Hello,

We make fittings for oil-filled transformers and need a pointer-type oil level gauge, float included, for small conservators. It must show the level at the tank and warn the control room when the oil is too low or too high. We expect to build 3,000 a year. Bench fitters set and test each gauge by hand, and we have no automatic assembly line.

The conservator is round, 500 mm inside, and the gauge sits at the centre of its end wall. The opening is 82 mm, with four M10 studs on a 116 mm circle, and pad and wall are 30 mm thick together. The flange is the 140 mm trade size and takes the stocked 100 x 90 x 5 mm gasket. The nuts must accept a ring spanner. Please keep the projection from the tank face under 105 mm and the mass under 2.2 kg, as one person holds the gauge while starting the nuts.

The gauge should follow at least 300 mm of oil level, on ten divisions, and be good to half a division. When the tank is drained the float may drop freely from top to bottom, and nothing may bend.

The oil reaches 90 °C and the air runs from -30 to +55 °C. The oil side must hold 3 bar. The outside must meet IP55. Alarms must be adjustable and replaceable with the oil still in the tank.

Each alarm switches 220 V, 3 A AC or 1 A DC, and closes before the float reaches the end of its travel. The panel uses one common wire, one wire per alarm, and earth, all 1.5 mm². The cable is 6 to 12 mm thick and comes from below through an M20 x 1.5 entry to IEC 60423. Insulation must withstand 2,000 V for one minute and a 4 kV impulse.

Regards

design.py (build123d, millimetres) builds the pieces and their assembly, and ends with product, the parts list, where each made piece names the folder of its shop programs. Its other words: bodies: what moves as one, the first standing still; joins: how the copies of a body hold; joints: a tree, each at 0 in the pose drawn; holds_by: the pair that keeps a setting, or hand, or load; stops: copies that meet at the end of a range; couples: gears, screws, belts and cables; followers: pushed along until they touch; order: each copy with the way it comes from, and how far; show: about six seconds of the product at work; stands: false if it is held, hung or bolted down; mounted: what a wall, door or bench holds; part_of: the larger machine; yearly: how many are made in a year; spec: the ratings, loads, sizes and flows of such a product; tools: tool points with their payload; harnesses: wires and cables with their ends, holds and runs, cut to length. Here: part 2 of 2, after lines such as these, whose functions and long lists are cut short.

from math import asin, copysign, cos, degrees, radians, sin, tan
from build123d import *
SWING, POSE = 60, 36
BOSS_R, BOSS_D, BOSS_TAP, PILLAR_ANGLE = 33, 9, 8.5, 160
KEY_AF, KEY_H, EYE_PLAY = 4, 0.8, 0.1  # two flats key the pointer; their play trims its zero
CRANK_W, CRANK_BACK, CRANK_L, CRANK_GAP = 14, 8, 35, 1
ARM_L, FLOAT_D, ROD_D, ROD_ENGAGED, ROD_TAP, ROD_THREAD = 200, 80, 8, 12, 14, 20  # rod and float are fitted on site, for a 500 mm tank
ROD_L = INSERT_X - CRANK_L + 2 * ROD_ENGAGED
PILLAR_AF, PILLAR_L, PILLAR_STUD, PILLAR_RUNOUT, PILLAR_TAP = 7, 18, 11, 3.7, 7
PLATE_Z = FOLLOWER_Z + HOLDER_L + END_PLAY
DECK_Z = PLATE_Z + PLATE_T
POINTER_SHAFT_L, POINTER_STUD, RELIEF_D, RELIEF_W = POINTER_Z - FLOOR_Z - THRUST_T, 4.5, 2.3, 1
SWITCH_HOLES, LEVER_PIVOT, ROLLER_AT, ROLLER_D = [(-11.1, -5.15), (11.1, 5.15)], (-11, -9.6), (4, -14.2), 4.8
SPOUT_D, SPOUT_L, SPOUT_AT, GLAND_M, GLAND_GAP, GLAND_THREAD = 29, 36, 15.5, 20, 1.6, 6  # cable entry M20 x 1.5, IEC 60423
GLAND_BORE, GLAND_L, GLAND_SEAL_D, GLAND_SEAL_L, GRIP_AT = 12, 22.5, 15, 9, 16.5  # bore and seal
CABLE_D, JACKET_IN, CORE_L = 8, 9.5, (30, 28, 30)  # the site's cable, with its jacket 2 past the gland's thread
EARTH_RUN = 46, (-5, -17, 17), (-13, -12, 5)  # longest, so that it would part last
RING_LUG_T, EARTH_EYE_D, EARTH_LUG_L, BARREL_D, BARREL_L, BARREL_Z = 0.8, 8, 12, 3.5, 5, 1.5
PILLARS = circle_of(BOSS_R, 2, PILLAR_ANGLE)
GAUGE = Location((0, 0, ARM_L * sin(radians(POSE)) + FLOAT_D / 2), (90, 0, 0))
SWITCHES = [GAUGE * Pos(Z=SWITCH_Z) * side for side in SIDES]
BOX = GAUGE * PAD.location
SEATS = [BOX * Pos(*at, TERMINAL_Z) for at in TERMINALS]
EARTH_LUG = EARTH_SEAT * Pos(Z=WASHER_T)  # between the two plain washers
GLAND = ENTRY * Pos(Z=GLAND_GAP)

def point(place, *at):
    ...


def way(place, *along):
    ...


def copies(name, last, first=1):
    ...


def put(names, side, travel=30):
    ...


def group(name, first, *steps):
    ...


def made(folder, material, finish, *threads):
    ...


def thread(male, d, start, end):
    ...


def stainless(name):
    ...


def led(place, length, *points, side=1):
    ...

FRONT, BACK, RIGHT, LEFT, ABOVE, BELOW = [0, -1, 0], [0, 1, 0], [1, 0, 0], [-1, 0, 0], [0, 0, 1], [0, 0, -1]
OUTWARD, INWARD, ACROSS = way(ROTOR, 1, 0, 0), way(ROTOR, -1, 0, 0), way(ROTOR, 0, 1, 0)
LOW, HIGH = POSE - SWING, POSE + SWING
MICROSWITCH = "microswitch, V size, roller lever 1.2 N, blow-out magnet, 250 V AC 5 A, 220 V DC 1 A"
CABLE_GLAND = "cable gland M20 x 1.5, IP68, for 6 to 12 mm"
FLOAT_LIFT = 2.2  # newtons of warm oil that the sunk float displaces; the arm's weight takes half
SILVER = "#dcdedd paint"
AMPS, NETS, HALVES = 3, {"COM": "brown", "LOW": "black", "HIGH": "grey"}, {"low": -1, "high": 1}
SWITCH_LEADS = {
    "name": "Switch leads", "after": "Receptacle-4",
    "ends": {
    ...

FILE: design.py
# The fitter's, from the panel's 6 A fuse and alarm relays, drawn from the gland's mouth inward; the cover slides up it, and the gland is closed last
SITE_CABLE = {
    "name": "Site cable", "after": "Earth lug-1",
    "ends": {
        "panel": {"by": "open", "at": point(GLAND, 0, 0, GLAND_L), "out": ABOVE},
        "jacket": {"by": "strip", "at": point(GLAND, 0, 0, -JACKET_IN), "along": ABOVE},
        **{f"lug{k}": {"on": f"Terminal-{k}", "by": "ring M3", "at": point(at, 0, 0, 0), "out": BELOW, "row": RIGHT, "fitted_in_place": True} for k, at in enumerate(SEATS, 1)},
        "earth": {"on": "Lug washer-1", "drawn": "Earth lug-1", "by": "ring M4", "at": point(EARTH_LUG, -EARTH_LUG_L, 0, BARREL_Z), "out": FRONT, "row": RIGHT, "fitted_in_place": True},
    },
    "holds": {"gland": {"by": "Gland seal-1", "at": point(GLAND, 0, 0, GRIP_AT), "along": ABOVE, "after": "Cover screw-1"}},
    "runs": [["panel", GLAND_L - GRIP_AT, "gland", GRIP_AT + JACKET_IN, "jacket"], ["jacket", *led(BOX, *EARTH_RUN), "earth"],
             *(["jacket", length, f"lug{k}"] for k, length in enumerate(CORE_L, 1))],
    "cables": [{"kind": "4x1.5 control cable", "d": CABLE_D, "from": "panel", "to": "jacket", "amps": AMPS}],  # its four cores go on as the wires
    "wires": [*([net, f"jacket.{k}", f"lug{k}.1", f"1.5 mm2 {NETS[net]}", AMPS] for k, net in enumerate(NETS, 1)), ["PE", "jacket.4", "earth.1", "1.5 mm2 green-yellow"]],
}

product = {
    "name": "Transformer oil level gauge",
    "yearly": 3000,
    "pieces": {
        "Body": made("body", "aluminium A356", SILVER, *(thread(False, 4, [*at, PLATE_Z], [*at, PLATE_Z - BOSS_TAP]) for at in PILLARS)),
        "Bezel": made("bezel", "aluminium A380", SILVER),
        "Terminal cover": made("terminal_cover", "aluminium A380", "#c6c7c6 paint"),
        "Carrier": made("carrier", "aluminium A380", "aluminium"),
        "Window": made("window", "soda-lime glass", "clear"),
        "Window seal": made("window_seal", "silicone", "#b9c9d1 plastic"),
        "Bezel gasket": made("bezel_gasket", "rubber EPDM", "black rubber"),
        "Cover gasket": made("cover_gasket", "rubber NBR", "black rubber"),
        "Flange gasket": made("flange_gasket", "rubber NBR", "black rubber"),
        "Dial": made("dial", "aluminium 5052-H32", "white paint"),
        "Pointer": made("pointer", "aluminium 5052-H32", "black paint"),
        "Label": made("label", "aluminium 5052-H32", "aluminium"),
        "Bridge": made("bridge", "aluminium 5052-H32", "aluminium"),
        "Switch plate": made("switch_plate", "G10 laminate", "#a9b56f plastic"),
        "Pointer shaft": made("pointer_shaft", "stainless steel 303", "stainless steel",
                              thread(True, 3, [0, 0, POINTER_SHAFT_L + KEY_H + RELIEF_W], [0, 0, POINTER_SHAFT_L + POINTER_STUD])),
        "Drive shaft": made("drive_shaft", "stainless steel 420", "stainless steel"),
        "Bush": made("bush", "phosphor bronze", "bronze"),
        "Magnet holder": made("magnet_holder", "free-cutting steel 11SMnPb30", "nickel"),
        "Cam": made("cam", "brass C360", "brass"),
        "Pillar": made("pillar", "brass C360", "brass", thread(True, 4, [0, 0, -PILLAR_RUNOUT], [0, 0, -PILLAR_STUD])),
        "Crank": made("crank", "brass C360", "brass", thread(False, ROD_D, [CRANK_L, 0, 0], [CRANK_L - ROD_TAP, 0, 0])),
        "Rod": made("rod", "aluminium 7075-T6", "aluminium", thread(True, ROD_D, [0, 0, 0], [0, 0, ROD_THREAD]), thread(True, ROD_D, [0, 0, ROD_L], [0, 0, ROD_L - ROD_THREAD])),
        "Float insert": made("float_insert", "brass C360", "brass", thread(False, ROD_D, [0, 0, 0], [0, 0, -ROD_TAP])),
        "Float": made("float", "foam", "black plastic"),  # rigid closed-cell nitrile of 0.25 g/cm3, not soft foam
        "Terminal block": made("terminal_block", "bakelite", "black plastic"),
        "Terminal": made("terminal", "brass C360", "tin"),
        "Thrust pad": made("thrust_pad", "phosphor bronze", "bronze"),
        "Nut strip": made("nut_strip", "stainless steel 304", "stainless steel"),
        "Buffer": made("buffer", "rubber NBR", "black rubber"),
        "Magnet": {"bought": "MAGNET 15x5", "material": "magnet SmCo"},
        "Switch": {"bought": MICROSWITCH, "material": "bakelite", "finish": "black plastic", "grams": 7},
        "Switch lever": {"bought": MICROSWITCH, "material": "stainless steel 304", "finish": "stainless steel", "grams": 1},
        "Receptacle": {"bought": "insulated flag receptacle 4.8 x 0.5", "material": "brass", "finish": "red plastic", "grams": 1},
        "Tab cap": {"bought": "insulating cap for a 4.8 x 0.5 tab", "material": "silicone", "finish": "red plastic", "grams": 0.2},
        "Earth lug": {"bought": "crimp ring lug M4 for 1.5 mm2", "material": "copper", "finish": "tin", "grams": 0.6},
        "Gland": {"bought": CABLE_GLAND, "material": "brass", "finish": "chrome", "grams": 39,  # body and nut as one
                  "threads": [thread(True, GLAND_M, [0, 0, -GLAND_GAP], [0, 0, -GLAND_GAP - GLAND_THREAD])]},
        "Gland seal": {"bought": CABLE_GLAND, "material": "rubber NBR", "finish": "black rubber", "grams": 1},  # as the nut closes it on the cable
        "Gland O-ring": {"bought": "ORING 19x2", "material": "rubber NBR"},
        "Grommet": {"bought": "grommet for a 10 mm hole", "material": "rubber EPDM", "finish": "black rubber", "grams": 1},
        "Cap nut": {"bought": "DIN1587 M3", "finish": "blackened steel"},
        "Pointer washer": {"bought": "ISO7089 M3", "finish": "blackened steel"},
        "Bezel screw": stainless("ISO7045 M4x10"),
        "Bridge screw": stainless("ISO7045 M3x8"),
        "Carrier screw": stainless("ISO7045 M4x12"),
        "Cover screw": stainless("ISO7045 M4x16"),
        "Earth screw": stainless("ISO7045 M4x10"),
        "Switch screw": stainless("ISO7045 M3x20"),
        "Block screw": stainless("ISO7045 M3x10"),
        "Terminal screw": stainless("ISO7045 M3x6"),
        "Terminal lock washer": stainless("lock washer DIN 127 M3"),
        "Cam screw": stainless("ISO4026 M3x5"),
        "Switch lock washer": stainless("lock washer DIN 127 M3"),
        "Bridge washer": stainless("ISO7089 M3"),
        "Switch washer": stainless("ISO7089 M3"),
        "Locknut": stainless("ISO4035 M8"),
        "Terminal washer": stainless("ISO7089 M3"),
        "Cover washer": stainless("ISO7089 M4"),
        "Lug washer": stainless("ISO7089 M4"),
        "Lock washer": stainless("lock washer DIN 127 M4"),
        "Earth washer": stainless("toothed washer DIN 6797 M4"),
        "Stop pin": stainless("round-head grooved pin ISO 8746 6 x 30, cold-worked"),  # both pins hold by their grooves, which are left off
        "Cross pin": stainless("grooved pin ISO 8740 2 x 14"),
    },
    "bodies": {
        "frame": ["Body-1"],
        "arm": ["Drive shaft-1", "Magnet holder-1", "Magnet-1", "Magnet-2", "Cross pin-1", "Crank-1", "Cross pin-3",
                "Rod-1", *copies("Locknut", 2), "Float insert-1", "Float-1"],
        "hand": ["Pointer shaft-1", "Magnet holder-2", "Magnet-3", "Magnet-4", "Cross pin-2", "Cam-1", "Cam screw-1",
                 "Pointer-1", "Pointer washer-1", "Cap nut-1"],
        "low lever": ["Switch lever-1"],
        "high lever": ["Switch lever-2"],
    },
    "joins": [  # cam screw, pillars, cap nut, and bridge, block and bezel screws also have thread-locker
        *([name, "Carrier-1", "press"] for name in copies("Bush", 2) + copies("Stop pin", 2)),
        ["Bush-3", "Switch plate-1", "press"], ["Bush-4", "Bridge-1", "press"],
        *([f"Magnet-{k + 1}", f"Magnet holder-{k // 2 + 1}", "glue"] for k in range(4)),
        ["Cross pin-1", "Magnet holder-1", "press"], ["Cross pin-1", "Drive shaft-1", "press"],
        ["Cross pin-2", "Magnet holder-2", "press"], ["Cross pin-2", "Pointer shaft-1", "press"],
        ["Cross pin-3", "Crank-1", "press"], ["Cross pin-3", "Drive shaft-1", "press"],
        *([name, "Body-1", "glue"] for name in copies("Thrust pad", 2)),
        ["Float-1", "Float insert-1", "overmould"],
        *(["Terminal block-1", name, "overmould"] for name in copies("Terminal", 3)),
        *([f"Receptacle-{k + 1}", f"Switch-{k // 2 + 1}", "press"] for k in range(4)),  # pushed onto the brass tabs
        *([f"Tab cap-{k}", f"Switch-{k}", "press"] for k in (1, 2)),
        ["Label-1", "Terminal cover-1", "glue"],
        ["Flange gasket-1", "Body-1", "press"],
    ],
    "joints": [  # the oil holds the arm, which falls to its low stop when dry; the magnets hold the hand, and limit it to the arm's range
        {"name": "level", "type": "hinge", "on": "frame", "moves": "arm", "at": point(GAUGE, 0, 0, 0), "axis": BACK, "range": [LOW, HIGH], "holds_by": "load"},
        {"name": "reading", "type": "hinge", "on": "frame", "moves": "hand", "at": point(GAUGE, 0, 0, DECK_Z), "axis": BACK, "holds_by": "load"},
        *({"name": f"{name} alarm", "type": "hinge", "on": "frame", "moves": f"{name} lever", "at": point(at, *LEVER_PIVOT, 0), "axis": way(at, 0, 0, 1), "range": [0, 9]}
          for name, at in zip(("low", "high"), SWITCHES)),
    ],
    "stops": [{"joint": "level", "at": LOW, "between": ["Crank-1", "Buffer-1"]}, {"joint": "level", "at": HIGH, "between": ["Crank-1", "Buffer-2"]}],
    "couples": [{"follows": "reading", "drive": "level", "ratio": 1, "between": ["Magnet holder-2", "Magnet holder-1"]}],  # no teeth: magnets, through the wall
    "followers": [{"joint": "low alarm", "between": ["Switch lever-1", "Cam-1"], "toward": -1},
                  {"joint": "high alarm", "between": ["Switch lever-2", "Cam-1"], "toward": -1}],
    "harnesses": [SWITCH_LEADS, SITE_CABLE],
    "order": [
        {"put": ["Body-1"]}, put("Thrust pad-1", BACK), put("Thrust pad-2", FRONT, 70),
        group("driver", "Magnet holder-1", put("Drive shaft-1", BACK), put("Cross pin-1", ACROSS), put(copies("Magnet", 2), FRONT)),
        group("drive", "Carrier-1", put("Bush-1", FRONT), put(["Bush-2", *copies("Buffer", 2)], BACK), put(copies("Stop pin", 2), BACK, 40),
              put("@driver", FRONT, 110), put("Crank-1", BACK), put("Cross pin-3", ACROSS)),
        put("@drive", BACK, 40), put(copies("Lock washer", 3), BACK), put(copies("Carrier screw", 3), BACK),
        group("follower", "Magnet holder-2", put("Pointer shaft-1", FRONT), put("Cross pin-2", ACROSS), put(copies("Magnet", 4, 3), BACK)),
        group("movement", "Switch plate-1", put("Bush-3", FRONT), *(put([f"Switch-{k}", f"Switch lever-{k}"], FRONT) for k in (1, 2)),
              put(copies("Nut strip", 2), BACK), *(put(copies(name, 4), FRONT) for name in ("Switch washer", "Switch lock washer", "Switch screw")),
              put("@follower", BACK, 60), put("Cam-1", FRONT, 50), put("Cam screw-1", INWARD),
              put(copies("Tab cap", 2), RIGHT), put(copies("Receptacle", 4), RIGHT)),
        put("Grommet-1", RIGHT),
        {"group": "terminals", "steps": [{"put": copies("Terminal", 3)}, put("Terminal block-1", LEFT)]},  # not pushed on, but moulded round them
        put("@movement", FRONT, 80), put(copies("Pillar", 2), FRONT, 70),
        group("bridge", "Bridge-1", put("Bush-4", FRONT)),
        put("@bridge", FRONT), put(copies("Bridge washer", 2), FRONT), put(copies("Bridge screw", 2), FRONT, 40),
        put("@terminals", RIGHT), put(copies("Block screw", 2), RIGHT),
        *(put(f"{name}-1", FRONT) for name in ("Dial", "Pointer", "Pointer washer", "Cap nut", "Window seal", "Window", "Bezel gasket", "Bezel")),
        put(copies("Bezel screw", 6), FRONT),
        put("Cover gasket-1", RIGHT), *(put(name, RIGHT) for name in ("Earth washer-1", "Lug washer-1", "Earth lug-1", "Lug washer-2", "Lock washer-4", "Earth screw-1")),
        *(put(copies(name, 3), RIGHT) for name in ("Terminal washer", "Terminal lock washer", "Terminal screw")),
        {"group": "gland", "steps": [{"put": ["Gland-1", "Gland seal-1"]}, put("Gland O-ring-1", ABOVE)]},
        group("cover", "Terminal cover-1", put("@gland", BELOW)), put("@cover", RIGHT), put(copies("Cover washer", 4), RIGHT, 40),
        put(copies("Lock washer", 8, 5), RIGHT, 40), put(copies("Cover screw", 4), RIGHT, 50), put("Label-1", RIGHT), put("Flange gasket-1", BACK, 90),
        group("float", "Float insert-1", put("Float-1", OUTWARD, 40)),  # not pushed on, but foamed round the insert
        group("rod", "Rod-1", put("Locknut-1", INWARD), put("Locknut-2", OUTWARD), put("@float", OUTWARD)),
        put("@rod", OUTWARD),
    ],
    "show": [{"move": {"level": HIGH}, "seconds": 2.5}, {"move": {"level": LOW}, "seconds": 2.5}, {"move": {"level": 0}, "seconds": 1}],
    "stands": False,
    "mounted": ["Body-1"],  # on the tank's own studs and nuts
    "part_of": "transformer oil conservator",
    "spec": {
        "mates": [["Body-1", "PCD 116"], ["Terminal cover-1", "M20x1.5"], ["Gland-1", "gland M20"]],
        "swap": {"pull": FRONT, "grip": "Body-1", "release": "four M10 nuts", "live": False, "tools": True},  # oil drained first, float tilted out
        "volts": 220, "amps": AMPS, "hz": 50, "bil_kv": 4, "watts_lost": 0.5, "cooling": "AN", "ip": "IP55", "grams": 1850,
        "ka": 1,  # prospective: the panel's 6 A fuse breaks it, not the gauge
        "loads": [{"in": "Body-1", "bar": 3}],
        "work": [{"drive": "level", "by": "fluid", "out": "reading", "travel": 2 * SWING, "newtons": 20, "rated": FLOAT_LIFT * ARM_L * cos(radians(SWING))}],  # both N mm; rated is before the arm's weight
    },
}
